**Background**

Survey and security crews need to watch pipelines, coasts and sites from places with no runway. Multirotors don't stay up long enough, and a plain aeroplane can't land there. They need a battery-electric VTOL fixed-wing drone that takes off and lands vertically, cruises on its wing and carries a steady camera.

**Goals**

- Camera view at least 150° to each side of straight ahead, and from level to straight down.
- 45 minutes of cruise plus two minutes of hover on one charge.
- Useful headway against a 10 m/s wind.
- Lift drives out of the airstream in cruise, for low drag and noise.
- A controlled landing after any one lift motor fails.

**Constraints**

- Take-off mass: 20 kg target. 25 kg is the limit of the crews' licence.
- Hover draw: 6.5 kW at most.
- Supply: 44.4 V nominal, to suit the crews' chargers and ground supply.
- Loads: 2.5 g in flight, and landings at 1 m/s.
- Span: 4 m at most. Taken apart, no piece may exceed a van's 2.8 m load length.
- Environment: outdoors, −10 to +40 °C, showers, rough grass.
- Ground crews must be able to make the drives dead from outside, without reaching near a rotor.
- Volume: 40 aircraft a year, built to order. It is a middle-priced professional product, so cost matters but doesn't rule.
- The maker is a small unmanned-aircraft firm. It has machining, sheet-metal, plastics, composites, wood and finishing capacity in house or close by, electronics assemblers, and the usual catalogue suppliers.

**Design reasoning**

**What hover, wind and landing ask for**

1. **Loads.** I size for the licence's 25 kg, since the parachute and the contactor asked for below add to 23.8.
   - Each wing carries 25 × 9.81 × 2.5 / 2 = 307 N.
   - A 1 m/s landing on four legs of about 31 N/mm, with the rotors still carrying the weight, puts √(6.25 kg × 31,000 N/m) × 1 m/s ≈ 440 N on a foot.
   - An arm at full thrust lifts 135 N.

**Hiding the lift system**

2. **Separate lift rotors and a pusher.** Tilting rotors would save a motor, but an 18 × 6.1 inch hover rotor advances only 0.155 m a turn. At the 24 m/s cruise I set for headway it needs 9,300 rpm before it pulls at all, and its top speed is 8,500. Fixed booms leave the lift drives in the airstream. So four arms swing into a bay in the fuselage.

3. **Eight rotors in coaxial pairs.** Four single rotors can't lose one. Here an arm's share is 61 N, and one motor of its pair can give about 67 N.

4. **18 inch rotors.** Ideal hover power at 25 kg is 245^1.5 / √(2 × 1.225 × 0.657) = 3.03 kW. With 41% overall efficiency that is 7.4 kW. 15 inch rotors would need about 8.9 kW. 20 inch rotors on the same arms would reach 724 mm from the bay's middle, and its walls stand at 714. The 18 inch tips stop 15 mm short of them, and 7 mm short of their ribs.

5. **A 46° swing.** It sets the discs ahead of and behind the wing, with only about 20 mm of overlap. At 65° the two discs on a side would hit each other.

6. **A 140 mm wide body.** Stowed arms lie 72 mm apart. Their 54.6 mm motor plates leave 17 mm between them and 6 mm to the doors.

**Swinging and locking the arms**

7. **One drive for each pair.** A 30 W gear motor turns a Tr8 × 2 screw. Its slider moves 58 mm and pushes two 50 mm links.
   - The rated 330 N gives 3.2 N·m an arm at the stowed end, its weakest place, and 8.7 N·m halfway.
   - Air load on an arm fully out at 24 m/s, of which 17 m/s blow across it, is about 0.022 m² × 183 Pa × 0.4 m = 1.6 N·m.
   - The links pass centre by about 4° and the slider meets a stop, so no brake is needed.
   - Ball thrust bearings keep the screw's force off the gearhead.

8. **Pivots.** Two 6001 bearings stand 36 mm apart. Full thrust loads each with 135 × 434 / 36 = 1.6 kN, below their static rating of about 2.4 kN. The 12 mm 7075 pillar is held at both ends and sees about 150 MPa.

9. **Arm tube, 25 × 1.2 mm in 7075.** At the socket's mouth, 135 × 342 / 510 mm³ = 91 MPa.

10. **Doors hinged at the top.** They open 177° and lie up the body's sides. Hinged at the belly, they would hang to 39 mm above the grass. A 10 m/s side wind asks 61 Pa × 0.18 m² × 0.07 m ≈ 0.8 N·m, and the weight about 0.4. Two servos give 1.6 N·m rated and 3.2 peak. Magnets hold both ends of the travel, and pulling free of them takes up to 1.5 N·m more, which the peak covers.

**Wing, tail and legs**

11. **3.5 m span.** At 4 m and equal area the chord falls by an eighth. At the main spar's outer end that leaves about 26 mm inside the skins, too little for the 27 mm spar.

12. **Plug-in wings.** A 7075 tube joiner, ground to 24.9 mm with a 21 mm bore, carries both. It sees 307 × 683 / 749 mm³ ≈ 280 MPa, so it has no holes. A separate 6 mm tie holds the wings on. Lift passes through the root plates to the 8 mm top plate and the pillars, not the thin deck.

13. **All-moving tailplane.** Its axis lies at 27% chord, so air loads turn it little. Stiffness against flutter sizes the drive: a 4 N·m servo geared 2 to 1.

14. **Sprung legs.** 6 mm 7075 bows are bent on a 40 mm radius, over six thicknesses, to avoid cracks. The leg's narrow part sees about 220 MPa at 440 N.

**Power and eyes**

15. **Two six-cell 30 Ah packs in series** give 44.4 V and 1,332 Wh. They stand ahead of the wing for balance. An arming plug in the back cuts every drive from outside. Diodes keep ground power off rotors, pusher, arms and doors; the control surfaces and the turret stay live on it.

16. **Pusher at the tail.** The nose is free for the camera. At 7,500 rpm its 10 inch pitch advances 32 m/s, above the 24 m/s cruise. The blades fold.

17. **Soft-mounted turret.** About 0.44 kg on four 5 N/mm dampers rings at 34 Hz. Rotors in hover turn at 94 Hz. How steady the picture is must be tested in flight.

18. **Cables and hoses.** Arm leads loop at the pivots and run inside the tubes. Guides on both sides keep the harness clear of the packs. Two hoses join the pitot to the airspeed sensor.

**Making forty a year**

- **Wing and tail skins:** 0.8 mm polycarbonate, drawn hot and routed. Carbon laminate would be lighter, but ten skins an aircraft means 400 hand lay-ups a year. Plywood ribs and webs are laser-cut.
- **Nose, tail, hatches, bulkheads, ailerons, rudder:** PA12 sintered from powder. Wells, bosses and ducts need no tools, but hollows need a way out for powder.
- **Frame, side panels, top cover, belly, doors:** 5052 sheet, laser-cut, then bent or rolled where needed. Long cut edges are brushed before painting.
- **Arm roots, brackets, sliders:** milled aluminium, shaped for few set-ups.
- **Tubular spars, joiners, longerons:** sawn stock. The wing joiners and the turned pivot pillars are ground to size.
- **Bought:** motors, rotors, controllers, servos, packs, bearings, radio and autopilot.

**Building it from the keel up**

1. Fit beams, fold drives and pillars to the keel plate.
2. Lower the wired arms on their pillars and connect the links.
3. Add top plate, frame, bulkheads, belly and legs.
4. Fit boards, root plates, side panels, nose and tail body.
5. Fit avionics and covers, then hang the doors.
6. Push the left wing's joiners through, plug on the right wing and screw it.
7. Fit packs, tail cone, fin, tailplane and rotors.

For service, the battery hatch opens from above with the doors open. The top cover lifts off once the wings are out. A side hatch reaches the tailplane's servo.

**Against the brief**

- **Camera view:** missed at level. Pan is 175° each way, and tilt covers level to straight down, but beyond about 140° the body hides the level view. At 150° the line of sight must dip by about 9°. The turret must hang lower, until the level line of sight at 150° clears the belly; how far, and from which zoom the whole picture is clear, has to be worked out.
- **Endurance:** to be tested. At an assumed lift-to-drag of 10 and 60% drive efficiency, 45 minutes take 740 Wh and hover 250 Wh.
- **Wind:** to be tested. Cruise leaves 14 m/s of headway.
- **Lift drives out of the airstream:** met. Folded, the arms lie behind shut doors, with 6 mm to spare.
- **One lift motor lost:** in doubt at +40 °C, and to be tested. The margin is about 9% at 15 °C, but thinner air at +40 °C can take 8% off the thrust, which leaves almost nothing for control. So stronger lift motors and rotors are needed; how much stronger has to be worked out. A fold drive that jams with the arms in leaves only a landing on the wing. That means flying speed and no runway, so the aircraft needs a parachute; its room in the body, and its lines' way past fin and pusher, must still be checked.
- **Mass:** 20 kg missed. The pieces weigh 23.0 kg and cables add about 0.8. That is 1.2 kg inside the 25 kg limit on paper, to be confirmed by weighing. Parachute, switch, contactor and any heavier lift motors must fit in that 1.2 kg: will the buyer accept up to 25 kg? Packs of 25 Ah would save 2 × 2.6 / 6 = 0.9 kg, but the flight takes about 990 of their 1,110 Wh, which leaves too little for cold cells.
- **Hover draw:** missed, about 7.4 kW. At +40 °C thinner air raises the ideal power to 3.03 × √(313 / 288) = 3.16 kW, so lift motors and rotors must reach at least 3.16 / 6.5 = 49% overall; a thrust stand has to show which do.
- **44.4 V:** met for the supply, 2 × 22.2 V in series. Charging is open: the diodes keep ground power from the packs, and pulling the arming plug parts them. A lead that joins them for the crews' chargers must be worked out.
- **2.5 g:** spar joiner met, 280 MPa against a yield of about 500 for 7075-T6; whole wing to be tested. In hot sun the upper skin works near its buckling stress. Tailplane flutter is estimated above 45 m/s and needs a ground vibration test.
- **1 m/s landing:** legs met by calculation on four feet, 220 MPa against the same yield. One side or one foot touching first, and the bow's windowed middle, must still be calculated; drop test to follow.
- **Span and transport:** met, 3.5 m. The longest piece is the fuselage, 2.49 m with blades folded.
- **Temperature, showers and rough grass:** to be tested. The boards get an acrylic coating on both sides, with their sockets masked. Foam tape seals the hatches' roof joints, but the bay isn't watertight. Hung straight, the front antenna would end 20 mm above the ground, and a 1 m/s landing brings it 14 mm closer. So it leans back 45° on an elbow and ends 63 mm up; its range needs a test.
- **Dead drives from outside:** missed in part. The arming plug cuts them, but with the arms out it stands only 160 mm, seen from above, from the front rotors' discs. The motors must first be stopped by remote control. A switch in a wing tip, over a metre from any rotor, must trip a contactor at the packs; a fault mustn't trip it in flight.
- **Cost:** not costed; parts and hours at forty a year must be priced before release.

Two more weak spots: with the packs out, a push of about 15 N on the tail may tip the aircraft back. So a 260 mm prop comes with the aircraft. It stands only 140 mm ahead of the pusher, so the arming plug is pulled first. Then the prop is strapped under the tail cone, before the packs come out, and its red streamer reminds the crew to take it off before the plug goes back in. The tailplane rod's M2 screws are the weak link if its servo stalls: 4 N·m on the 20 mm arm is 200 N, which bends them at 200 × 1.25 / 0.34 ≈ 740 MPa. The servo's own torque limit is therefore set to 1.5 N·m before the aircraft first runs. That leaves about 280 MPa, and 3 N·m at the tailplane. The screws must be ordered in a grade that bears it, such as A2-70, which yields at 450.

**Rotors beside the plug, no way down with jammed arms**

The wing-tip switch with its contactor, the parachute, the tail prop, the charging lead, the lower turret and the stronger, more efficient lift motors and rotors aren't in the model below yet. The switch, the parachute and the prop must be in before the aircraft first runs; the rest must be in before release.

design.py (build123d, millimetres) builds the pieces and their assembly, and ends with product, the parts list, where each made piece names the folder of its shop programs. Its other words: bodies: what moves as one, the first standing still; joins: how the copies of a body hold; joints: a tree, each at 0 in the pose drawn; stops: copies that meet at the end of a range; loops: pins that close a linkage; couples: gears, screws, belts and cables; cables: drawn only; order: each copy with the way it comes from, and how far; show: about six seconds of the product at work; yearly: how many are made in a year; spec: the ratings, loads, sizes and flows of such a product; drives: what moves each axis; tools: tool points with their payload; balances: it walks, flies, swims or balances. Part 1 of 6:

FILE: design.py
"""Electric VTOL fixed-wing drone: four coaxial lift arms swing into the fuselage behind two long doors.

x runs aft from the nose, y to the right wing, z up from the feet."""

from collections import Counter
from functools import cache
from math import acos, asin, atan, atan2, cos, degrees, hypot, pi, radians, sin, sqrt, tan

from build123d import *


X, Y, Z = Vector(1, 0, 0), Vector(0, 1, 0), Vector(0, 0, 1)
SIDES = (-1, 1)  # left, right
ENDS = (-1, 1)  # front, rear

# ---- Fuselage
MID_X = 990  # middle of the bay and of the rotors
HALF_W = 70
BELLY_Z, TOP_Z, TOP_R = 188, 528, 40
BAY_HALF, CENTRE_HALF = 714, 230
BAY_FRONT, BAY_REAR = MID_X - BAY_HALF, MID_X + BAY_HALF
BULKHEAD_T = 4
DECK_Z, FRAME_T, FRAME_TOP = 337, 1.5, 408
DECK_TOP = DECK_Z + FRAME_T
SHELL_T = 0.5
EDGE_BREAK, BOW_EDGE_BREAK = 0.2, 0.3  # brushed onto the cut edges of the long sheet pieces
FRAME_HALF = HALF_W - SHELL_T
FRAME_IN = FRAME_HALF - FRAME_T
LATTICE_PITCH, LATTICE_HALF, LATTICE_CROSS, LATTICE_BRACE = 121, 57, 8, 7
TRUSS_LOW, TRUSS_HIGH, TRUSS_PITCH = 360, 396, 58  # side trusses
CHORD_SLOT, CHORD_SLOT_Z, CHORD_SLOT_BAYS = (46, 11), 349.5, (-11, -10, -9, -7, -6, -3, 2, 4, 5, 6, 8, 9, 10)  # in the lower chords, where nothing is fastened
BELLY_T, BELLY_HALF, BELLY_LIP, PANEL_TOP, THIN_BEND_R = 0.5, 55, 9, 254, 1
FLOOR_Z = BELLY_Z + BELLY_T
POST_D = 6
POST_X = [MID_X + end * (CENTRE_HALF + k * LATTICE_PITCH) for end in ENDS for k in (1, 3)]
FORMER_X, FORMER_T, CABLE_SLOT_Z = (867, 1290, 1523), 3, 425
LONGERON, LONGERON_U, LONGERON_HOLE_U = (8, 10, 1), (91, 697), (105, 283, 505, 683)  # flange, leg, wall; from the middle, each way
LONGERON_Y = FRAME_IN - 0.1  # its back, on the glue line
HATCH_X, HATCH_RIM, HATCH_WALL = (BAY_FRONT, 505, 862), 4.5, 1.1
HATCH_SCREW_Z, HATCH_GAP, TAB_Y, TAB_T = 402, 0.4, LONGERON_Y - LONGERON[2] - 0.2, 4.8
HATCH_SCREW_X, TOP_COVER_SCREW_X = [MID_X - u for u in LONGERON_HOLE_U[:1:-1]], [MID_X - LONGERON_HOLE_U[0], *[MID_X + u for u in LONGERON_HOLE_U]]
ROOF_SCREW_X, ROOF_SEAT, BATTERY_TAB_X = (516, 846), 7, (525, 790)  # the battery hatch is screwed from above, clear of the open doors
ROOF_SEAL, SILL_DEPTH, SILL_W, SILL_T = (5, 3), HATCH_RIM + 2, 5.5, 1.2  # each hatch's rim squeezes a foam tape, width and thickness, by a third on a sill
CLINCH_HOLE = 4.2  # for M3 self-clinching nuts and standoffs
END_SCREW_Z, END_SCREW_IN, BELLY_SCREW_Y = (352, 400), 8, 28
NOSE_BOLTS = [(s * y, z) for y, z in ((52, 216), (44, 428)) for s in SIDES]
TAIL_BOLTS = [(s * y, z) for y, z in ((52, 216), (46, 488)) for s in SIDES]
TONGUE_SCREWS, TONGUE_Z, TONGUE_T, TONGUE_SEAT = [(1893, s * 31) for s in SIDES], 241, 8, 3
UPPER_TONGUE_SCREWS, UPPER_TONGUE_Z = [(1887, s * 20) for s in SIDES], 517
TAIL_HATCH, TAIL_HATCH_LEDGE, TAIL_HATCH_SCREW_IN = (1796, 1864, 250, 350), 4, 6  # in the right side: from and to in x and z
NOSE_WALL, TAIL_WALL, CONE_WALL = 1.2, 1.3, 1.2
CONE_NECK_WALL, CONE_NECK_L = 2.6, 16  # ahead of the pusher's socket
NOSE_X, NOSE_END, TAIL_X, CONE_X, CONE_END = 4, BAY_FRONT - BULKHEAD_T, BAY_REAR + BULKHEAD_T, 1875, 2188
NOSE_Z, PUSHER_Z, NOSE_TOP, NOSE_R = 276, 333, 470, 52
# Sections: x, half width, bottom, top, radius below, radius above
NOSE_ROWS = [(NOSE_X, 6, 270, 282, 5, 5), (30, 18, 268, 310, 6, 16), (65, 33, 266, 346, 8, 29), (105, 47, 261, 383, 10, 41), (145, 58, 251, 414, 13, 49),
             (205, 67, 222, 447, 15, 53), (245, 69, 198, 462, 12, 53), (NOSE_END, HALF_W, BELLY_Z, NOSE_TOP, 6, NOSE_R)]
HATCH_ROWS = [(BAY_FRONT, HALF_W, 380, NOSE_TOP, 5, NOSE_R), (420, HALF_W, 380, 501, 5, 47), (569, HALF_W, 380, 521, 5, 42), (720, HALF_W, 380, TOP_Z, 5, TOP_R), (870, HALF_W, 380, TOP_Z, 5, TOP_R)]
TAIL_ROWS = [(TAIL_X, HALF_W, BELLY_Z, TOP_Z, 6, TOP_R), (1790, HALF_W, 205, TOP_Z, 9, TOP_R), (CONE_X, 67, 223, TOP_Z, 11, 41), (1935, 65, 235, 526, 12, 42), (1985, 62, 245, 510, 13, 42),
             (2050, 56, 260, 462, 15, 38), (2110, 47, 277, 410, 20, 35), (2160, 38, 293, 377, 29, 33), (CONE_END, 35, 298, 368, 34, 34)]
TAIL_SEAM_Z, TAIL_SEAM_END = 331, 1790
PITOT_D, PITOT_WALL, PITOT_TIP, PITOT_L, PITOT_HOSE = 6, 1.5, -64, 100, 4
PITOT_CORE, PITOT_PLUG, STATIC_AT, STATIC_D, STATIC_OUTLET, STATIC_RISE = (2, 0.25, 112), (2.9, 0.4, 6), 30, 0.8, 89, 8  # core and plug: diameter, wall, length
DRAIN_AT, DRAIN_D = (256, 52), 6
ANTENNAS = ((408, 168), (1598, 146))  # x, length
ANTENNA_LEAN, ANTENNA_ELBOW = 45, 14  # the front one leans aft, clear of the grass; its elbow's depth under the belly
CLIP_X, CLIP_Y, CLIP_T, CLIP_BORE = (1528, 1562), -7, 1.6, 3
RANGER_X, RANGER_Z, RANGER_TILT, RANGER = 238, 203, 31, (32, 44, 20)
VENT_X, VENT = 1912, (28, 42)
COOLER_X, COOLER_Z, COOLER_TILT, COOLER = 1990, 246, 12, (84, 40, 19)

# ---- Doors
HINGE_Y, HINGE_Z, HINGE_OFF = 75, 334, 5
HINGE_U = (184, 412, 680)  # from the middle, each way
DOOR_OPEN, DOOR_T, DOOR_H, DOOR_LIP, DOOR_GAP, DOOR_NOTCH_Z = 177, 0.8, 148.8, 20, 2, 256
DOOR_PAD_X, DOOR_PAD = 688, (130, 60, 3)
SEAL_W, SEAL_T, SEAL_INSET = 14.5, 3, 2.5  # a draught strip, squeezed by a third by the belly's edge; the bay isn't watertight
SEAL_U = (CENTRE_HALF + 10, BAY_HALF - 4)
LUG_L, LUG_R, LUG_LEAF, LUG_H, LUG_HOLES, LUG_PLAY, DOOR_LUG_BORE, FRAME_LUG_BORE = 10, 4.5, 2, 25, (11, 20), 0.3, 5.05, 5.2
HINGE_TUBE_D, HINGE_TUBE_WALL, HINGE_TUBE_SEAT = 5, 0.5, 10
MODULE, PINION_TEETH, WHEEL_TEETH, BACKLASH, MESH_PLAY = 1, 24, 28, 0.1, 0.15
PINION_R = MODULE * (PINION_TEETH + 2) / 2
PINION_HUB, PINION_FACE, PINION_STUB, WHEEL_FACE, WHEEL_HUB = 12.4, 5, 20, 4, 2.5
WHEEL_Y = 50
WHEEL_Z = HINGE_Z - sqrt((MODULE * (PINION_TEETH + WHEEL_TEETH) / 2 + MESH_PLAY) ** 2 - (HINGE_Y - WHEEL_Y) ** 2)
DOOR_SERVO_U, GEAR_SLOT = 204, (203, 215)
BEAM_SCREWS = ((166, -48), (166, 48), (188, 0))
# Magnets of about 7 N hold each end of a door: shut on the bulkhead's ledge with 1.5 N m in all, open on a catch with 0.7 N m
MAGNET, KEEPER, KEEPER_U, LEDGE_DROP, LEDGE = (8, 3), (9, 16, 0.8), 707.5, 105, (12, 10, 12)
LEDGE_Y = HINGE_Y - HINGE_OFF - DOOR_T - KEEPER[2]
CATCH_DROP, CATCH_D = 48, 11
# 15 mm servo: case from the output axis, height, ears, ear holes, 25-tooth spline
SERVO_X, SERVO_W, SERVO_H, SERVO_EAR, SERVO_HOLES = (-8, 27.5), 15, 32.5, 10, (-11.2, 30.7)
SPLINE_D, SPLINE_ROOT, SPLINE_H, SPLINE_TEETH = 5.9, 5.4, 5, 25

# ---- Centre box and fold drives
KEEL_T, KEEL_HALF, KEEL_W, KEEL_WINDOW_HALF, TOP_PLATE_T = 5, 212, 120, 48, 8
TOP_BEAM_W, TOP_TIE_W, TOP_END = 16, 8, (63, 14)  # ends of the top plate's beams: reach from the middle, depth
KEEL_BEAM = (10, 25, 1, 412)  # box section: width, height, wall, length
KEEL_BEAM_Y = (KEEL_W - KEEL_BEAM[0]) / 2
KEEL_TOP, PILLAR_TOP = FLOOR_Z + KEEL_T, DECK_Z - TOP_PLATE_T
PIVOT, PILLAR_D, SLEEVE_D, SLEEVE_BORE, END_PLAY = 36, 11.99, 14, 12.2, 0.15
BEARING, BEARING_SEAT = (12, 28, 8), 27.98  # 6001 in a P7 seat; it slides on the g6 pillar
ARM_Z, ARM_ANGLE, ARM_L = 271, 46, 434
HUB_R, HUB_H, HUB_BORE, NECK_W, SOCKET_D, SOCKET_BORE = 17.5, 44, 26, 11, 31, 25.1
LINK_ARM, LINK_L, LINK_Y, LINK_T, LINK_PIN, SHOULDER_L = 36, 50, 12, 5.8, 5, 6
LINK_Z = ARM_Z - SOCKET_D / 2 - SHOULDER_L
ARM_PIN = (PIVOT + LINK_ARM * cos(radians(ARM_ANGLE)), PIVOT + LINK_ARM * sin(radians(ARM_ANGLE)))
SLIDER_OUT = ARM_PIN[0] - sqrt(LINK_L**2 - (ARM_PIN[1] - LINK_Y) ** 2)  # the links stand about 4 degrees over centre
SLIDER_IN = PIVOT + LINK_ARM + sqrt(LINK_L**2 - (PIVOT - LINK_Y) ** 2)
FOLD_TRAVEL = SLIDER_IN - SLIDER_OUT
SLIDER_L, SLIDER_W, SLIDER_DROP, SCREW_Z, ROD_Y, ROD_D, ROD_L, LEAD = 24, 54, 15, 234, 19, 6, 100, 2
ROD_SEAT, SCREW_BUSH_D, SLIDER_BUSH_D, NUT_BORE, LINK_EYE = 6.05, 9, 10, 10.3, 5.05
THRUST, THRUST_SEAT, SCREW_BUSH_L = (5, 12, 4), 4.5, 5  # F5-12M: bore, outside, height
BRACKET_T, BRACKET_W, BRACKET_RISE, BRACKET_SCREW_Y = 10, 52, 14, 16
INNER_U, OUTER_U = SLIDER_OUT - SLIDER_L / 2 - BRACKET_T / 2, SLIDER_IN + SLIDER_L / 2 + BRACKET_T / 2
NUT_D, NUT_L, NUT_FLANGE, NUT_FLANGE_T, NUT_HOLE_R = 10.2, 15, 23, 3.5, 8.5
FOLD_MOTOR_D, FOLD_MOTOR_L, FOLD_MOTOR_HOLES = 28, 72, ((-10, 0), (10, 0), (0, -10))
SWITCH_L, SWITCH_GAP, SWITCH_DROP, SWITCH_ARM = 50, 0.6, 11, 30  # the gap is set by the switch's thread and locked with a nut
SWITCH_AT = (PIVOT + SWITCH_ARM * cos(radians(ARM_ANGLE)), PIVOT + SWITCH_ARM * sin(radians(ARM_ANGLE)))

# ---- Lift arms, along the arm from its pivot
BLOCK_X, SOCKET_END, ROOT_CABLE_X, ROOT_CABLE_D, ROOT_PIN_X = (42, 58), 92, 50, 12, 76
ROOT_WAY_D, ROOT_WAY_END = 20, 43.5
TUBE_D, TUBE_WALL, TUBE_X, TUBE_END, TUBE_CABLE_X, TUBE_CABLE_TURN, TUBE_SENSOR_X = 25, 1.2, 57, 494, 324, 12, 341
TUBE_CABLE_D, TUBE_SENSOR_D = 8, 5  # the leads leave the tube beyond the controllers, so that it is bare where it swings over the belly's side
TIE_X, TIE, MOTOR_LEAD, MOTOR_LEAD_ANGLE = (334, 348), (2.5, 1), 4.5, 123  # cable ties: width, thickness
MOTOR_LEAD_R = (TUBE_D + MOTOR_LEAD) / 2
ESC_X, ESC, ESC_HOLES = 260, (90, 34, 15), ((-40, -13), (40, 13))
COLLAR_X, COLLAR_T, COLLAR_W, COLLAR_H, COLLAR_BOLT_Y = 38, 10, 42, 29, 16.5
MOTOR_PLATE_T, MOTOR_D, MOTOR_H, MOTOR_HOLE_R, ROTOR_HOLE_R = 3, 54, 26, 12.5, 6
ROTOR_R, ROTOR_PITCH, ROTOR_HUB_H, CAP_D, CAP_T = 228.6, 155, 7, 44, 2  # 18 x 6.1 inch
MOTOR_Z = COLLAR_H / 2 + MOTOR_PLATE_T
PARK_X, PARK_TOWER_X, PARK_TOWER_D, PARK_H, PARK_SENSOR = ARM_L + 44, ARM_L + 73, 28, 74, (12, 10)
BLADE_ANGLES = ((150, 125), (78, 65), (61, 99), (108, 40))  # upper, lower rotor of each arm

# ---- Landing gear
BOW_X, BOW_W, BOW_T, BOW_HALF, LEG_ANGLE = (777, 1118), 78, 6, 85, 57
BOW_R, BOW_SCREWS = 40, [(x, s * y) for x, y in ((10, 45), (10, 30), (71, 45)) for s in SIDES]  # 7075-T6 is bent on more than six thicknesses, across the grain, and the screws stand two thicknesses inside the bends
BOW_WINDOW = (21, 64, -51, 51)  # it ends a thickness short of the bends
LEG_SHOULDER, LEG_GUSSET, LEG_ROOT_W, LEG_TIP_W, FOOT_R = 26, 48, 30, 12, 9
FOOT_S = (BELLY_Z - FOOT_R - BOW_T / 2 * cos(radians(LEG_ANGLE))) / sin(radians(LEG_ANGLE))

# ---- Wing and tail surfaces. Rows: span, leading edge, trailing edge. Sections: Bezier poles in chords
SKIN_T, GLUE, SEAM = 0.8, 0.1, 0.18  # the seam is the glue line between two skins
UPPER = [(0, 0), (0, 0.065), (0.12, 0.125), (0.42, 0.135), (0.7, 0.066), (1, 0)]
LOWER = [(0, 0), (0.02, 0.04), (0.06, 0.0517), (0.3, 0.0385), (0.6, 0.022), (1, 0)]
TAIL_FOIL = [(0, 0), (0, 0.048), (0.12, 0.072), (0.42, 0.07), (0.7, 0.036), (1, 0)]
FIN_FOIL = [(u, 0.8 * v) for u, v in TAIL_FOIL]
WING_X, WING_Z, UNDER_SLOPE = 954, 447, 0.055  # the flat underside lies level
WING_ROOT, WING_TIP = 71, 1750
WING_ROWS = [(WING_ROOT, -94, 174), (570, -85, 161), (1070, -73, 149), (1300, -59, 143), (1400, -39, 142), (1500, -3, 150), (1650, 72, 165), (WING_TIP, 137, 176)]
MAIN_SPAR, MAIN_SPAR_D, MAIN_SPAR_END, MAIN_JOINER = (0, 8), 27, 850, (25, 2, 700)
OUTER_SPAR, OUTER_SPAR_D, OUTER_SPAR_WALL, OUTER_SPAR_Y = (0, 6.5), 20, 0.8, (770, 1303)  # it starts inside the main spar
TIP_SWEEP, TIP_SPAR_Y, ELBOW_SPIGOT, ELBOW_FORK = 19, (1311, 1630), 40, (60, 10, 18)
REAR_SPAR, REAR_SPAR_D, REAR_SPAR_END, REAR_JOINER = (66, 5.4), 14, 305, (12, 1, 260)
JOINER_PLAY, LEAD_IN, REAR_SLOT = 0.1, (0.6, 5), 1.5  # the joiners are ground under their tubes' size; lead-in: share of the wall, length
WING_TIE, WING_TIE_D, WING_TIE_L = (-21, 8), 6, 165
WEB_T, WEB_WINDOW, WEB_STRIP = 1.5, (37, 45), 4  # windows: length, pitch
WEBS = ((-24, 6.5, 4), (20, 6.5, 4), (56, 6.5, 4), (95, 5, 3), (38, 13, 3), (76, 9, 3), (124, 3, 2))  # x, height of the halving joints, rib at which it ends
BEAD_W, RIB_CABLE_HOLE = 5, (32, 6, 10)
TAPE_LAP, TAPE_T, RIB_NOSE = 10, 0.2, 11.5  # the tape laps each skin behind the leading edge's seam; the ribs start behind it
SPAR_WALL, RIB_T, ROOT_RIB_T, WING_CABLE, PIN_SEAT = 0.9, 3, 12, (34, 8), 2.2
AILERON_Y, AILERON_HINGE, AILERON_R, COVE, END_GAP = (975, 1300), (104, 3.4), (5.2, 4.5), 4.6, 2.5  # sun, print and bonding take up to 1.9 of an end gap
WING_RIB_Y = (300, 570, 845, AILERON_Y[0] - RIB_T / 2, AILERON_Y[1] + RIB_T / 2, 1435, WING_TIP - RIB_T / 2)
COVER_X, COVER_Y, COVER = 997, 1072, (60, 50, 0.9)
COVER_SCREWS = [(x, s * 21) for x in (-25, 11) for s in SIDES]
WING_SERVO, WING_SERVO_Y, WING_SERVO_ARM, HORN_ARM, AILERON_ROD = (28, 10, 32), 1081, 15, 18, 60
ROD_T, ROD_PIN, ROD_EYE, ROD_SHOULDER = 2, 3, 3.02, 2.5
PIN_BUSH, HINGE_PIN = (4, 2.02, 4), (2, 20)  # outside, bore, length; diameter, length
PIN_GUIDE, PIN_SLOT, PIN_SCREW_IN, PIN_INSERT_Z = 9, (4, 22), 4.5, -4.2  # from each end of an aileron: the pin's bore, the slot behind it, its set screw
STAY_Y, STAY_T, STAY_PLAY, STAY_CORE = 1100, 2, 0.3, 4
WING_DOUBLER, STAB_DOUBLER, DOUBLER_Y, DOUBLER_T = (-12, 78), (-8, 86), (86, 114), 1.5
STAB_X, STAB_Z, STAB_ANGLE, STAB_THROW = 1850, 386, 20, 25
STAB_ROOT, STAB_TIP = 71.5, 606
STAB_ROWS = [(STAB_ROOT, -53, 145), (STAB_TIP, -41, 113)]
STAB_RIB_Y, STAB_JOINER = (230, 400, STAB_TIP - RIB_T / 2), (12, 1.5, 820)
# The tailplane is tail-heavy, so its drive is stiff: a 4 N m servo through 2 to 1 holds it with 65 N m/rad or more, and it flutters above 45 m/s
CRANK_ARM, CRANK_T, CRANK_R, STAB_ROD, STAB_SERVO_ARM = 40, 10, 10, 80, 20
# Standard 20 mm servo: case from the output axis, width, height, thickness of the ears, ear holes
BIG_SERVO_X, BIG_SERVO_W, BIG_SERVO_H, BIG_SERVO_EAR_T, BIG_SERVO_HOLES = (-10, 30.5), 20, 37, 2.5, [(x, s * 5) for x in (-14.5, 35) for s in SIDES]
STAB_HUB_X, STAB_HUB_T, STAB_HUB_SEAT = (-14, 28), 8, 9
CRANK_END_R, STAB_STOP = 4, 28
FIN_X, FIN_H = 1840, 428
FIN_ROWS = [(GLUE, -116, 140), (FIN_H, 60, 151)]
RUDDER_HINGE, RUDDER_H, RUDDER_R, RUDDER_SERVO_Z = 90, 324, 4.2, 500
RUDDER_END_GAP = 3.5  # sun, print and bonding take up to 2.8
FIN_RIB_Y, FIN_SPAR = (RIB_T / 2, 170, RUDDER_H + RIB_T / 2, FIN_H - RIB_T / 2), (12, 1, 250)
FIN_SOCKET, FIN_SCREW_Z, FIN_BOSS = 75, 465, 10
FIN_WEB_X, UPPER_FIN_SPAR = RUDDER_HINGE - RUDDER_R - 3, ((14, RIB_T + 0.3), (50, RUDDER_H - 0.3))
COUPLING_D, COUPLING_L, STOCK_D, COUPLING_COLLAR = 7.6, 13, 10, 5
ROOT_PLATE_T, ROOT_PLATE_SCREWS = 3, [(x, z) for x in (912, 1068) for z in (351, 402)]
ROOT_TAB_U, ROOT_TAB_W, ROOT_TAB_PITCH, ROOT_TAB_EDGE, ROOT_PLATE_FOOT = 40, 26, 14, 6, 343  # tabs through the deck, from the middle each way
ROOT_PLATE_IN, ROOT_TAB_Z = FRAME_IN - ROOT_PLATE_T, DECK_Z - TOP_PLATE_T / 2
ROOT_TAB_SCREWS = [(MID_X + end * ROOT_TAB_U + dx, ROOT_TAB_Z) for end in ENDS for dx in (-ROOT_TAB_PITCH / 2, ROOT_TAB_PITCH / 2)]

# ---- Pusher
MOUNT_T, MOUNT_D, MOUNT_L, MOUNT_FLANGE, MOUNT_SCREW_X, MOUNT_SCREW_R, MOUNT_CABLE_R = 4, 60, 26, 69, 2170, 32.5, 20
PUSHER_D, PUSHER_L, PUSHER_HOLE_R, YOKE_T, SPINNER_R, SPINNER_L = 66, 32, 15, 4, 34, 77
BLADE_PIN, BLADE_L, BLADE_SPLAY, PUSHER_PITCH, PUSHER_TURN = (27, 9), 198, 14, 254, 53  # 17.7 x 10 inch

# ---- Camera
BALL_X, BALL_Z, BALL_R, BALL_GAP, DRUM_HALF = 150, 210, 58, 3, 36
YOKE_IN, YOKE_OUT, NECK_R, BRIDGE, BRIDGE_T = 37, 40, 43, (60, 66), 3
PAN_MOTOR, TILT_MOTOR, GIMBAL_HOLE_R, GIMBAL_PLATE_T = (40, 20), (35, 15), 11, 2
BUFFER_H, BUFFER_R, WINDOW_D, WINDOW_X, LID_SCREW_R = 15, 32, 36, -52, 39.5
PAN_RANGE, PAN_STOP_R, TILT_RANGE, TILT_STOP_R = 175, 36, (-90, 45), 30
CHEEK_SCREWS, TILT_PIN_SCREWS, CHEEK_FLOOR = [(e * 24, -22) for e in ENDS], [(e * 7.3, 0) for e in ENDS], 1.5
GIMBAL_PLATE_Z = BALL_Z + BRIDGE[1] + PAN_MOTOR[1]
WELL_TOP = GIMBAL_PLATE_Z + GIMBAL_PLATE_T + BUFFER_H

# ---- Batteries and electronics
BATTERY_X, BATTERY, TRAY_T, STRAP_X, STRAP = MID_X - CENTRE_HALF - LATTICE_PITCH, (190, 54, 132), 6.5, (-30, 30), (25, 1.2, 100)  # strap: width, thickness, overlap
BATTERY_PAD, BATTERY_ROOM, TRAY_LIP = (96, 12, 4), 3, (3, 100, 14)  # the packs squeeze the pads by a quarter
TRAY_SCREWS = [(BATTERY_X + x, y) for s in SIDES for x, y in ((0, s * 32), (s * LATTICE_PITCH / 2, 0))]
AVIONICS_X, AVIONICS = 446, (168, 116, 2)
AVIONICS_FEET = [(MID_X - CENTRE_HALF - k * LATTICE_PITCH, s * 32) for k in (2, 3) for s in SIDES]
AVIONICS_Z = DECK_TOP + BUFFER_H
RECEIVER_X, RECEIVER_TOP, RECEIVER = 440, 498, (44, 44, 14)  # above the open doors, and far from the packs' leads
# Panel sockets: length, width, reach behind and before the panel, half the screws' pitch, rim of the flange
SOCKET, GROUND_SOCKET = (24, 11, 8, 12, 17, 1), (338, -44)
PUSHER_PLUG, TAIL_SOCKET = (30, 13, 8, 14, 20, 1), (8, 313)
PLUG, PLUG_X, PLUG_BRIDGE_X, FLANGE_T = (40, 20, 28, 22, 29, 5), 825, (810, 852), 3
GASKET_T, GASKET_SQUEEZE = 3, 0.9
FUSE_AT, FUSE, FUSE_STUDS = (811.5, 34), (18, 56, 22), 30
GUIDE_X, GUIDE_Z, GUIDE_W, GUIDE_T, GUIDE_DEPTH = (565, 712), (349, TRUSS_HIGH - 0.1), 18, 2, 7.5
GROMMET_D, GROMMET_WALL, DECK_WINDOW = 15, 0.8, (28, 48)
DECK_WINDOWS = [(MID_X + end * 90, s * 30) for end in ENDS for s in SIDES]
BOARD_T, STANDOFF_H = 1.6, 12
BOARD_Z = DECK_Z + STANDOFF_H
POWER_BOARD, POWER_BOARD_X, POWER_HOLES = (124, 100), MID_X, [(e * 57, s * 45) for e in ENDS for s in SIDES]
FOLD_BOARD, FOLD_BOARD_X, FOLD_HOLES = (96, 104), 1140, [(e * 38, s * 36) for e in ENDS for s in SIDES]
# Sockets, about the middle of their board
LIFT_SOCKETS = [(e * 50, s * y) for e in ENDS for s in SIDES for y in (35, 23)]
PUSHER_SOCKET, REGULATOR_SOCKETS, SENSE_SOCKET, BATTERY_POSTS = (50, 0), [(-52, s * 11) for s in SIDES], (-52, 0), [(-17, -16), (-17, 25)]
POST_PIN_D, POST_PINS = 1.5, [(2.54 * (i - 2.5), 2.54 * (j - 2.5)) for i in range(6) for j in range(6)]  # press-fit pins of a battery post
FOLD_SOCKET_X, FOLD_SOCKET_Y, DOOR_SOCKET_Y, FOLD_SUPPLY_SOCKET, FOLD_LINK_SOCKET = {"motor": -34, "servos": 42, "switches": 24}, 16, (8, 23), (-20, -44), (-20, 44)


# ---- Features

def place(at, z=Z, x=None):
    return Location(Plane(at, x_dir=x, z_dir=z))


def point(location, x=0, y=0, z=0):
    return (location * Pos(x, y, z)).position


def way(location, x=0, y=0, z=0):
    return point(location, x, y, z) - location.position


def polar(r, angle):
    return r * cos(radians(angle)), r * sin(radians(angle))


def brick(xs, ys, zs):
    (x0, x1), (y0, y1), (z0, z1) = sorted(xs), sorted(ys), sorted(zs)
    return Solid.make_box(x1 - x0, y1 - y0, z1 - z0, Plane((x0, y0, z0)))


def peg(at, along, d, length):
    return Solid.make_cylinder(d / 2, length, Plane(at, z_dir=along))


def both(size):
    return -size / 2, size / 2


def cut(*solids):
    add(list(solids), mode=Mode.SUBTRACT)


def hole(at, along, d, depth, **more):
    """A drilled hole; more: tap and tap_depth, ream, or countersink."""
    return dict(at=tuple(Vector(at)), along=tuple(Vector(along)), d=d, depth=depth, **more)


PITCH = {2: 0.4, 2.5: 0.45, 3: 0.5, 4: 0.7, 5: 0.8}


def tapped(at, along, m, length, through=False, pitch=None):
    p = pitch or PITCH[m]
    return hole(at, along, round(m - p, 2), length + 3 * p + 0.3 * m, tap=m, tap_depth=length + 2 * p * through, **({"pitch": p} if pitch else {}))


def reamed(at, along, d, depth):
    return hole(at, along, round(d - 0.2, 1), depth + 0.3 * d + 1, ream=d)


def sunk(at, along, m, depth):
    return hole(at, along, m + 0.3, depth + m, countersink=round(2.24 * m + 0.1, 1))


def drill(holes):
    """Cuts holes as drills leave them, with their points."""
    tools = []
    for h in holes:
        r, depth = h.get("ream", h["d"]) / 2, h["depth"]
        rim = [(r, 0)]
        if "tap" in h:
            rim = [(h["tap"] / 2, 0), (h["tap"] / 2, h["tap_depth"]), (r, h["tap_depth"])]
        if "countersink" in h:
            rim = [(h["countersink"] / 2, 0), (r, h["countersink"] / 2 - r)]
        outline = [(0, -0.5), (rim[0][0], -0.5), *rim, (r, depth - 0.6 * r), (0, depth)]
        tools.append(place(h["at"], h["along"]) * Solid.revolve(Face(Wire.make_polygon([(u, 0, v) for u, v in outline])), 360, Axis.Z))
    if tools:
        cut(*tools)


def turned(outline):
    """A solid of revolution about z from (radius, z) corners."""
    with BuildPart() as part:
        with BuildSketch(Plane.XZ):
            Polygon(*outline, align=None)
        revolve(axis=Axis.Z)
    return part.part


def tube(d, bore, length, holes=()):
    with BuildPart() as part:
        with BuildSketch():
            Circle(d / 2)
            if bore:
                Circle(bore / 2, mode=Mode.SUBTRACT)
        extrude(amount=length)
        drill(holes)
    return part.part


def folded(corners, t, r):
    """Section of a bent sheet in the y-z plane: its outer corners counter-clockwise, thickness and inner radius."""
    outer = [Vector(*c) for c in corners]
    normals = [Z.cross((b - a).normalized()) for a, b in zip(outer, outer[1:])]
    bends = [(p + (a + b) * ((r + t) / (1 + a.dot(b))), a, b) for p, a, b in zip(outer[1:], normals, normals[1:])]  # centre, and the normals before and after
    with BuildSketch(Plane.YZ) as section:
        with BuildLine():
            for depth in (0, t):
                at = outer[0] + normals[0] * depth
                for centre, a, b in bends:
                    arc = [centre - n * (r + t - depth) for n in (a, (a + b).normalized(), b)]
                    Line(at, arc[0])
                    at = ThreePointArc(*arc) @ 1
                Line(at, outer[-1] + normals[-1] * depth)
            for k in (0, -1):
                Line(outer[k], outer[k] + normals[k] * t)
        make_face()
    return section.sketch


def break_edges(sheet, t, size, feature=chamfer):
    """Chamfers or rounds the outline and the windows of a sheet t thick, on both its faces; round holes stay as cut."""
    if size:
        faces = [face for face in sheet.faces() if 2 * face.area > t * sum(edge.length for edge in face.edges())]
        feature([edge for edge, count in Counter(edge for face in faces for edge in face.edges()).items() if count == 1 and not edge.is_closed], size)


def window(corners, webs, r):
    """A triangular window between members whose centre lines join the corners; webs: half width of each member."""
    ps = [Vector(*c) for c in corners]
    turn = 1 if (ps[1] - ps[0]).cross(ps[2] - ps[0]).Z > 0 else -1
    normals = [Z.cross((b - a).normalized()) * turn for a, b in zip(ps, ps[1:] + ps[:1])]
    inner = []
    for k, p in enumerate(ps):
        a, b, u, v = normals[k - 1], normals[k], webs[k - 1], webs[k]
        inner.append(p + Vector(u * b.Y - v * a.Y, v * a.X - u * b.X) / a.cross(b).Z)
    face = Face(Wire.make_polygon(inner[::turn]))
    return face.fillet_2d(r, face.vertices())


def blend(rows, x):
    """The row at x on smooth curves through the rows that never overshoot them."""
    rates = [[(v - u) / (b[0] - a[0]) for u, v in zip(a, b)] for a, b in zip(rows, rows[1:])]
    slopes = [rates[0], *([2 * p * q / (p + q) if p * q > 0 else 0 for p, q in zip(a, b)] for a, b in zip(rates, rates[1:])), rates[-1]]
    if not rows[0][0] < x < rows[-1][0]:
        k = 0 if x <= rows[0][0] else -1
        return [v + s * (x - rows[k][0]) for v, s in zip(rows[k], slopes[k])]
    k = max(i for i, row in enumerate(rows) if row[0] < x)
    h = rows[k + 1][0] - rows[k][0]
    t = (x - rows[k][0]) / h
    return [(1 + 2 * t) * (1 - t) ** 2 * a + t * (1 - t) ** 2 * h * p + t * t * (3 - 2 * t) * b + t * t * (t - 1) * h * q for a, b, p, q in zip(rows[k], rows[k + 1], slopes[k], slopes[k + 1])]


def steps(a, b, count):
    return [a + (b - a) * k / (count - 1) for k in range(count)]


def section(x, half, z0, z1, r0, r1):
    """A fuselage section: flat sides, belly and back, with round corners."""
    arcs = []
    for y, z, r, start in ((half - r0, z0 + r0, r0, -90), (half - r1, z1 - r1, r1, 0), (r1 - half, z1 - r1, r1, 90), (r0 - half, z0 + r0, r0, 180)):
        arcs.append([Vector(x, y, z) + Vector(0, *polar(r, start + a)) for a in (0, 45, 90)])
    return Wire([edge for a, b in zip(arcs, arcs[1:] + arcs[:1]) for edge in (Edge.make_three_point_arc(*a), Edge.make_line(a[2], b[0]))])


def hull(rows, x0, x1, count, wall=0):
    """The fuselage from x0 to x1; with wall, the room inside it."""
    sections = []
    for x in steps(x0, x1, count):
        row = blend(rows, x)
        side, below, above = (wall * hypot(1, (b - a) / 2) for a, b in zip(blend(rows, x - 1)[1:4], blend(rows, x + 1)[1:4]))
        sections.append(section(x, row[1] - side, row[2] + below, row[3] - above, row[4] - min(side, below), row[5] - side))
    return Solid.make_loft(sections)


def slab(row, x0, x1, inset=0):
    """A prism of a fuselage section, drawn in all round by inset."""
    _, half, z0, z1, r0, r1 = row
    return Solid.extrude(Face(section(x0, half - inset, z0 + inset, z1 - inset, max(r0 - inset, 4), max(r1 - inset, 4))), X * (x1 - x0))


def foil(row, poles, side, wall=0):
    """One side of an airfoil from leading to trailing edge; with wall, the inside of its skin."""
    y, lead, trail = row
    p = [(lead + u * (trail - lead), v * (trail - lead)) for u, v in poles]
    if wall:
        land = wall * hypot(1, (1 - poles[4][0]) / poles[4][1])
        p = [(x + dx, z - dz * wall) for (x, z), dx, dz in zip(p, (wall, wall, 0, 0, -land / 2, -land), (0, 1.4, 0.8, 1.45, 0.5, 0))]
    return Edge.make_bezier(*[(x, y, side * z) for x, z in p])


def stations(rows):
    return [blend(rows, y) for y in steps(rows[0][0], rows[-1][0], 15)] if len(rows) > 2 else rows


def between(a, b):
    return Wire([a, Edge.make_line(a @ 1, b @ 1), b, Edge.make_line(b @ 0, a @ 0)])


def skin(rows, poles, side, seam=SEAM / 2):
    """Half the skin of a wing or tail surface, parted on the chord plane."""
    shell = Solid.make_loft([between(foil(row, poles, side), foil(row, poles, side, SKIN_T)) for row in stations(rows)])
    shell = Solid(Shell([f if f.bounding_box().size.Z > 0.01 else Face(f.outer_wire()) for f in shell.faces()]))
    return shell.cut(brick(both(800), (-10, 2000), (-side, side * seam))) if seam else shell


def rib_outline(rows, upper, lower, y, t):
    """What fits between the skins at both faces of a rib, sketched in x and z."""
    if len(rows) > 2:
        edges = Solid.make_loft([Wire.make_polygon([(a, s, 0), (b, s, 0), (a, s, 1)]) for s, a, b in stations(rows)])
        spans = [edges.intersect(brick((-500, 500), (y - t / 2 + k * (t - 0.02), y - t / 2 + k * (t - 0.02) + 0.02), (-1, 2))) for k in (0, 1)]
        boxes = [Compound(s).bounding_box() if isinstance(s, list) else s.bounding_box() for s in spans]
        lead, trail = max(b.min.X for b in boxes), min(b.max.X for b in boxes)
    else:
        faces = [blend(rows, y + dy) for dy in both(t)]
        lead, trail = max(r[1] for r in faces), min(r[2] for r in faces)
    inset = SKIN_T + GLUE * (trail - lead > 50) if rows is WING_ROWS else SKIN_T + 2 * GLUE
    top, bottom = (foil((0, lead, trail), poles, side, inset) for poles, side in ((upper, 1), (lower, -1)))
    return Face(Wire([top, bottom, *([Edge.make_line(top @ 1, bottom @ 1)] if (top @ 1 - bottom @ 1).length > 1e-3 else [])])), lead, trail


def rib(rows, upper, lower, y, t, rounds=(), slot=None, end=None, holes=(), start=None, laps=()):
    """A rib about its middle plane: rounds (x, z, d), a lightening slot (x0, x1, z, height), cut off at start and end, notched from above (x, z) for webs."""
    outline, lead, trail = rib_outline(rows, upper, lower, y, t)
    with BuildPart() as part:
        extrude(outline, t / 2, both=True)
        cut(brick((end or trail - max(22, 0.1 * (trail - lead)) * min(1, (trail - lead) / 55), 500), both(40), both(80)))
        if start is not None:
            cut(brick((-500, start), both(40), both(80)))
        if rounds or slot:
            with BuildSketch(Plane.XZ):
                for x, z, d in rounds:
                    with Locations((x, z)):
                        Circle(d / 2)
                if slot:
                    with Locations(((slot[0] + slot[1]) / 2, slot[2])):
                        SlotOverall(slot[1] - slot[0], slot[3])
                for x, z in laps:
                    with Locations((x, z)):
                        Rectangle(WEB_T + 2 * GLUE, 30, align=(Align.CENTER, Align.MIN))
            extrude(amount=t, both=True, mode=Mode.SUBTRACT)
        drill(holes)
    return part.part


def behind_tape(rows, y):
    return round(blend(rows, y)[1] + RIB_NOSE)


def skin_z(rows, poles, side, x, y, wall=SKIN_T + GLUE):
    """Height of the glue line inside a skin at x and y; without wall, of its outside."""
    curve, low, high = foil(blend(rows, y), poles, side, wall), 0, 1
    for _ in range(14):
        middle = (low + high) / 2
        low, high = (middle, high) if (curve @ middle).X < x else (low, middle)
    return (curve @ low).Z


def web_frame(a, b, s=1):
    """x runs from a to b in a surface's plan; s = -1 on the left."""
    return place((a[0], s * a[1], 0), Z, (b[0] - a[0], s * (b[1] - a[1]), 0))


def web(rows, upper, lower, a, b, t, notches=(), windows=(), glue=GLUE):
    """A plate on edge between the skins, from a to b: notches from below (x0, x1, z), and windows (x, z, height)."""
    frame, length = web_frame(a, b), hypot(b[0] - a[0], b[1] - a[1])
    edge = lambda poles, side: [(u, side * min(side * skin_z(rows, poles, side, p.X, p.Y, SKIN_T + glue) for p in (point(frame, u, v) for v in both(t)))) for u in steps(0, length, 9)]
    with BuildPart() as part:
        with BuildSketch(Plane.XZ):
            with BuildLine():
                top, bottom = Spline(edge(upper, 1)), Spline(edge(lower, -1))
                Line(top @ 0, bottom @ 0)
                Line(top @ 1, bottom @ 1)
            make_face()
            for x0, x1, z in notches:
                with Locations((x0, z)):
                    Rectangle(x1 - x0, 30, align=(Align.MIN, Align.MAX), mode=Mode.SUBTRACT)
            if windows:
                pockets(*[(x - WEB_WINDOW[0] / 2, x + WEB_WINDOW[0] / 2, z - h / 2, z + h / 2) for x, z, h in windows], r=3, mode=Mode.SUBTRACT)
        extrude(amount=t / 2, both=True)
    return part.part


def seam_tape(rows, upper, lower, y0, y1):
    """Glass tape, bonded inside both skins across the seam of the leading edge."""
    sections = []
    for row in stations(rows):
        lap = min(TAPE_LAP, 0.1 * (row[2] - row[1]))
        faces = [[foil(row, poles, side, SKIN_T + GLUE + t) for t in (0, TAPE_T)] for poles, side in ((upper, 1), (lower, -1))]
        (a, b), (c, d) = [[curve.trim(0, lap / curve.length) for curve in pair] for pair in faces]
        sections.append(Wire([a, Edge.make_line(a @ 1, b @ 1), b, d, Edge.make_line(d @ 1, c @ 1), c]))
    with BuildPart() as tape:
        add(Solid.make_loft(sections))
        cut(*[brick(both(800), ys, both(80)) for ys in ((-10, y0), (y1, 2000))])
    return tape.part


def flap(stations_):
    """A hollow control surface about its hinge line on y; stations: span, nose radius, trailing edge x and z."""
    outer, inner = [], []
    for y, r, x, z in stations_:
        up, down = Vector(0, y, r), Vector(0, y, -r)
        tail = [Vector(x, y, z + 0.4), Vector(x, y, z - 0.4)]
        outer.append(Wire([Edge.make_three_point_arc(down, (-r, y, 0), up), *(Edge.make_line(a, b) for a, b in zip([up, *tail], [*tail, down]))]))
        over, under = (lambda f: up + (tail[0] - up) * f - Z * 0.9), (lambda f: down + (tail[1] - down) * f + Z * 0.9)
        inner.append(Wire.make_polygon([over(0.13), over(0.75), under(0.75), under(0.13)]))
    return Solid.make_loft(outer, True).cut(Solid.make_loft(inner, True))


def gear_outline(teeth):
    """Involute teeth at 20 degrees, the first on +x."""
    pitch = MODULE * teeth / 2
    base, tip, root = pitch * cos(radians(20)), pitch + MODULE, pitch - 1.25 * MODULE
    involute = lambda r: tan(acos(base / r)) - acos(base / r)
    half = lambda r: degrees((pi * MODULE / 2 - BACKLASH) / (2 * pitch) + involute(pitch) - involute(max(r, base)))
    start, step, edges = max(base, root + 0.35 * MODULE), 360 / teeth, []
    foot = half(start) + degrees(0.15 * MODULE / root)
    for k in range(teeth):
        at = lambda r, a: Vector(*polar(r, k * step + a))
        for s in (-1, 1):
            edges.append(Edge.make_line(at(root, s * foot), at(start, s * half(start))))
            edges.append(Edge.make_three_point_arc(*(at(r, s * half(r)) for r in (start, pitch + 0.1, tip))))
        edges.append(Edge.make_three_point_arc(at(tip, -half(tip)), at(tip, 0), at(tip, half(tip))))
        edges.append(Edge.make_three_point_arc(at(root, foot), at(root, step / 2), at(root, step - foot)))
    return Face(Wire(edges))


def spline(play=0):
    """Corners of a servo's output spline."""
    return [polar(((SPLINE_ROOT if k % 2 else SPLINE_D) + play) / 2, 180 * k / SPLINE_TEETH) for k in range(2 * SPLINE_TEETH)]


# ---- Frames of reference

WING = Pos(WING_X, 0, WING_Z) * Rot(0, degrees(atan(UNDER_SLOPE)), 0)
STAB = Pos(STAB_X, 0, STAB_Z) * Rot(0, STAB_ANGLE, 0)
FIN = Pos(FIN_X, 0, TOP_Z) * Rot(90, 0, 0)
FLIP = Rot(180, 0, 0)
HALVES = [Pos(MID_X, 0, 0) * Rot(0, 0, 90 - 90 * end) for end in ENDS]  # x runs from the middle toward that end
CORNERS = [(end, s) for end in ENDS for s in SIDES]  # front left, front right, rear left, rear right
ARM_TURNS = [90 - 90 * end + end * s * ARM_ANGLE for end, s in CORNERS]
ARMS = [Pos(MID_X + end * PIVOT, s * PIVOT, ARM_Z) * Rot(0, 0, turn) for (end, s), turn in zip(CORNERS, ARM_TURNS)]
HINGE_LINES = [Pos(MID_X, s * HINGE_Y, HINGE_Z) * Rot(0, 0, 90 - 90 * s) for s in SIDES]
DOORS = [line * Rot(DOOR_OPEN, 0, 0) for line in HINGE_LINES]
BALL = Pos(BALL_X, 0, BALL_Z)
RANGER_AT = Pos(RANGER_X, 0, RANGER_Z) * Rot(0, RANGER_TILT, 0)
COOLER_AT = Pos(COOLER_X, 0, COOLER_Z) * Rot(0, -COOLER_TILT, 0)
PUSHER = place((CONE_END + MOUNT_T, 0, PUSHER_Z), X, Y)
UNDER_Z = point(WING, blend(WING_ROWS, COVER_Y)[2]).Z + 0.35
JOINER_HOLES = [(point(WING, x, 0, z), d) for (x, z), d in ((MAIN_SPAR, MAIN_JOINER[0]), (REAR_SPAR, REAR_JOINER[0]))]
CABLE_HOLE = point(WING, WING_CABLE[0], 0, WING_CABLE[1])
TIE_HOLE = point(WING, WING_TIE[0], 0, WING_TIE[1])
HORN_PIN = point(WING, AILERON_HINGE[0], 0, AILERON_HINGE[1] - HORN_ARM)
WING_SERVO_Z = UNDER_Z + COVER[2] + WING_SERVO[1] / 2
WING_SERVO_X = HORN_PIN.X - sqrt(AILERON_ROD**2 - (WING_SERVO_Z - WING_SERVO_ARM - HORN_PIN.Z) ** 2)
HORN_FACE_Y = WING_SERVO_Y + 4
FIXED_LUG_X = [end * (u - (LUG_L + LUG_PLAY) / 2) for end in ENDS for u in HINGE_U]
DOOR_LUG_X = [end * (u + (LUG_L + LUG_PLAY) / 2) for end in ENDS for u in HINGE_U]
HINGE_SCREWS = [(MID_X + x, HINGE_Z + h) for x in FIXED_LUG_X for h in LUG_HOLES]
END_SCREWS = [(MID_X + end * (BAY_HALF - END_SCREW_IN), z) for end in ENDS for z in END_SCREW_Z]
HATCH_SCREWS = [(x, HATCH_SCREW_Z) for x in HATCH_SCREW_X + TOP_COVER_SCREW_X]
GROUND_SCREWS = [(GROUND_SOCKET[0] + end * SOCKET[4], GROUND_SOCKET[1]) for end in ENDS]
TAIL_SOCKET_SCREWS = [(TAIL_SOCKET[0] + s * PUSHER_PLUG[4], TAIL_SOCKET[1]) for s in SIDES]
PLUG_SCREWS = [(PLUG_X, s * PLUG[4]) for s in SIDES]
ROOF_SEATS = [Vector(x, 0, round(blend(HATCH_ROWS, x)[3]) - ROOF_SEAT) for x in ROOF_SCREW_X]
CATCH_AT = point(DOORS[1], 0, KEEPER[2] - HINGE_OFF, -CATCH_DROP)
CATCH_FACE = Pos(0, 0, CATCH_AT.Y - HALF_W - GLUE) * Rot(180 - DOOR_OPEN, 0, 0)
BELLY_SCREWS = [(MID_X + end * (BAY_HALF - END_SCREW_IN), s * BELLY_SCREW_Y) for end in ENDS for s in SIDES]
GEAR_SCREWS = [(x0 + x, y) for x0 in BOW_X for x, y in BOW_SCREWS]
STANDOFFS = [(x0 + x, y) for x0, holes in ((POWER_BOARD_X, POWER_HOLES), (FOLD_BOARD_X, FOLD_HOLES)) for x, y in holes]
BUFFER_SPOTS = [polar(BUFFER_R, a) for a in (45, 135, 225, 315)]
LID_SCREWS = [polar(LID_SCREW_R, a) for a in (0, 100, 260)]
CROSS = (45, 135, 225, 315)


def pockets(*boxes, r=4, mode=Mode.ADD):
    """Round-cornered rectangles (x0, x1, y0, y1) in the open sketch."""
    faces = [Face(Wire.make_polygon([(a, c), (b, c), (b, d), (a, d)])) for a, b, c, d in ((*sorted(box[:2]), *sorted(box[2:])) for box in boxes)]
    add([f.fillet_2d(r, f.vertices()) for f in faces], mode=mode)


def discs(*groups, mode=Mode.ADD):
    """Circles in the open sketch; each group is a diameter and its places."""
    add([Face(Wire.make_circle(d / 2, Plane((x, y, 0)))) for d, places in groups for x, y in places], mode=mode)


def socket_opening(x, y, length, width):
    return x - length / 2 - 0.2, x + length / 2 + 0.2, y - width / 2 - 0.2, y + width / 2 + 0.2

# ---- Fuselage

def make_lattice_frame(edge_break=EDGE_BREAK):
    """Channel whose floor is the bay's lattice ceiling and whose sides are Warren trusses. Under both boards the floor is shut against spray."""
    cells = [MID_X + end * (CENTRE_HALF + (k + 0.5) * LATTICE_PITCH) for end in ENDS for k in range(4)]
    half, brace, cross = LATTICE_PITCH / 2, LATTICE_BRACE / 2, LATTICE_CROSS / 2
    with BuildPart() as frame:
        extrude(Pos(BAY_FRONT, 0, 0) * folded([(-FRAME_HALF, FRAME_TOP), (-FRAME_HALF, DECK_Z), (FRAME_HALF, DECK_Z), (FRAME_HALF, FRAME_TOP)], FRAME_T, FRAME_T), 2 * BAY_HALF, dir=X)
        with BuildSketch(Plane.XY.offset(DECK_Z - 1)):
            edge = LATTICE_HALF + 4
            web = lambda x: 2 * cross if abs(x - MID_X) > BAY_HALF - 1 else cross
            add([window([(x + e * half, -edge), (x + e * half, edge), (x, 0)], (web(x + e * half), brace, brace), 2) for x in cells for e in ENDS]
                + [window([(x - half, s * edge), (x + half, s * edge), (x, 0)], (4, brace, brace), 2) for x in cells for s in SIDES if abs(x - GROUND_SOCKET[0]) > half or s * GROUND_SOCKET[1] < 0])
            discs((11, [(x, 0) for x in POST_X] + TRAY_SCREWS), (16, AVIONICS_FEET), mode=Mode.SUBTRACT)
            pockets(*[(x - DECK_WINDOW[0] / 2, x + DECK_WINDOW[0] / 2, y - DECK_WINDOW[1] / 2, y + DECK_WINDOW[1] / 2) for x, y in DECK_WINDOWS],
                    *[(MID_X + a, MID_X + b, -w, w) for a, b, w in ((-224, -200, 30), (-156, -128, 50), (200, 224, 30))])
            pockets(socket_opening(*GROUND_SOCKET, *SOCKET[:2]), r=1)
            discs((5.4, [(MID_X + end * PIVOT, s * PIVOT) for end, s in CORNERS]), (6.5, [(MID_X + end * SWITCH_AT[0], s * SWITCH_AT[1]) for end, s in CORNERS]),
                  (3.4, [(x, 0) for x in POST_X]), (3.3, TRAY_SCREWS + [(MID_X + end * u, y) for end in ENDS for u, y in BEAM_SCREWS]), (4.5, AVIONICS_FEET), (CLINCH_HOLE, STANDOFFS + GROUND_SCREWS))
        extrude(amount=FRAME_T + 2, mode=Mode.SUBTRACT)
        with BuildSketch(Plane.XZ):
            chords = (TRUSS_LOW - 3, TRUSS_HIGH + 3)
            add([window([(x - TRUSS_PITCH, chords[k % 2]), (x + TRUSS_PITCH, chords[k % 2]), (x, chords[1 - k % 2])], (3, 3, 3), 2) for k, x in enumerate(steps(MID_X - 11 * TRUSS_PITCH, MID_X + 11 * TRUSS_PITCH, 23))])
            with Locations(*[(MID_X + (k + 0.5) * TRUSS_PITCH, CHORD_SLOT_Z) for k in CHORD_SLOT_BAYS]):
                SlotOverall(*CHORD_SLOT)
            discs((CLINCH_HOLE, HINGE_SCREWS), (3.3, END_SCREWS), (3.4, HATCH_SCREWS), (4.5, ROOT_PLATE_SCREWS))
        extrude(amount=HALF_W, both=True, mode=Mode.SUBTRACT)
        cut(*[brick([MID_X + end * u for u in GEAR_SLOT], (s * 38, s * HALF_W), (DECK_Z - 1, HINGE_Z + PINION_R + 0.5)) for end, s in CORNERS])
        cut(*[brick([MID_X + end * ROOT_TAB_U + dx for dx in both(ROOT_TAB_W + 2)], (s * (ROOT_PLATE_IN - 1), s * HALF_W), (DECK_Z - 1, ROOT_PLATE_FOOT - 1)) for end, s in CORNERS])
        break_edges(frame, FRAME_T, edge_break)
    return frame.part


LONGERON_L = LONGERON_U[1] - LONGERON_U[0]
LONGERON_DRILLING = [hole((0, HATCH_SCREW_Z - TRUSS_HIGH, u - LONGERON_U[0]), X, 3.4, 3) for u in LONGERON_HOLE_U]


def make_longeron():
    """Angle bonded inside the frame's top chord, which would buckle sideways without it; its corner lies on z."""
    flange, leg, wall = LONGERON
    with BuildPart() as angle:
        with BuildSketch():
            Polygon((0, 0), (flange, 0), (flange, wall), (wall, wall), (wall, leg), (0, leg), align=None)
        extrude(amount=LONGERON_L)
        drill(LONGERON_DRILLING)
    return angle.part


def make_side_panel(edge_break=EDGE_BREAK):
    """Closes the frame's truss; both sides are alike."""
    with BuildPart() as panel:
        with BuildSketch(Plane.XZ):
            pockets((BAY_FRONT, BAY_REAR, HINGE_Z + 0.5, FRAME_TOP), r=1)
            pockets(*[(MID_X + end * GEAR_SLOT[0], MID_X + end * GEAR_SLOT[1], DECK_Z - 9, HINGE_Z + PINION_R) for end in ENDS], r=1, mode=Mode.SUBTRACT)
            discs((3.5, HINGE_SCREWS + END_SCREWS + HATCH_SCREWS), (4.6, ROOT_PLATE_SCREWS), mode=Mode.SUBTRACT)
        extrude(amount=SHELL_T, dir=Y)
        break_edges(panel, SHELL_T, edge_break)
    return panel.part


def make_top_cover(edge_break=EDGE_BREAK):
    """Over the boards and the tail's screws; it lifts off when the wings are out."""
    low = FRAME_TOP + HATCH_GAP
    with BuildPart() as cover:
        outline = folded([(HALF_W, low), (HALF_W, TOP_Z), (-HALF_W, TOP_Z), (-HALF_W, low)], SHELL_T, TOP_R - SHELL_T)
        extrude(Pos(HATCH_X[-1] + HATCH_GAP, 0, 0) * outline, BAY_REAR - HATCH_X[-1] - 2 * HATCH_GAP, dir=X)
        with BuildSketch(Plane.XZ):
            discs((GROMMET_D + 3, [(CABLE_HOLE.X, CABLE_HOLE.Z)]), *[(d + 1.5, [(p.X, p.Z)]) for p, d in (*JOINER_HOLES, (TIE_HOLE, WING_TIE_D))])
        extrude(amount=HALF_W + 1, both=True, mode=Mode.SUBTRACT)
        break_edges(cover, SHELL_T, edge_break, fillet)
    return cover.part


TAB_FOOT = TRUSS_HIGH + LONGERON[2] + 0.5


def make_cover_lug():
    """Bonded in the top cover; its tab reaches inside the longeron. The frame's inner face is y = 0."""
    face = TAB_Y - FRAME_IN
    with BuildPart() as tab:
        add([brick(both(14), (face - TAB_T, face), (TAB_FOOT, FRAME_TOP + 5)), brick(both(14), (face - 1.5, FRAME_T - GLUE), (FRAME_TOP, FRAME_TOP + 14))])
        cut(peg((0, face, HATCH_SCREW_Z), -Y, 4, 6))
    return tab.part
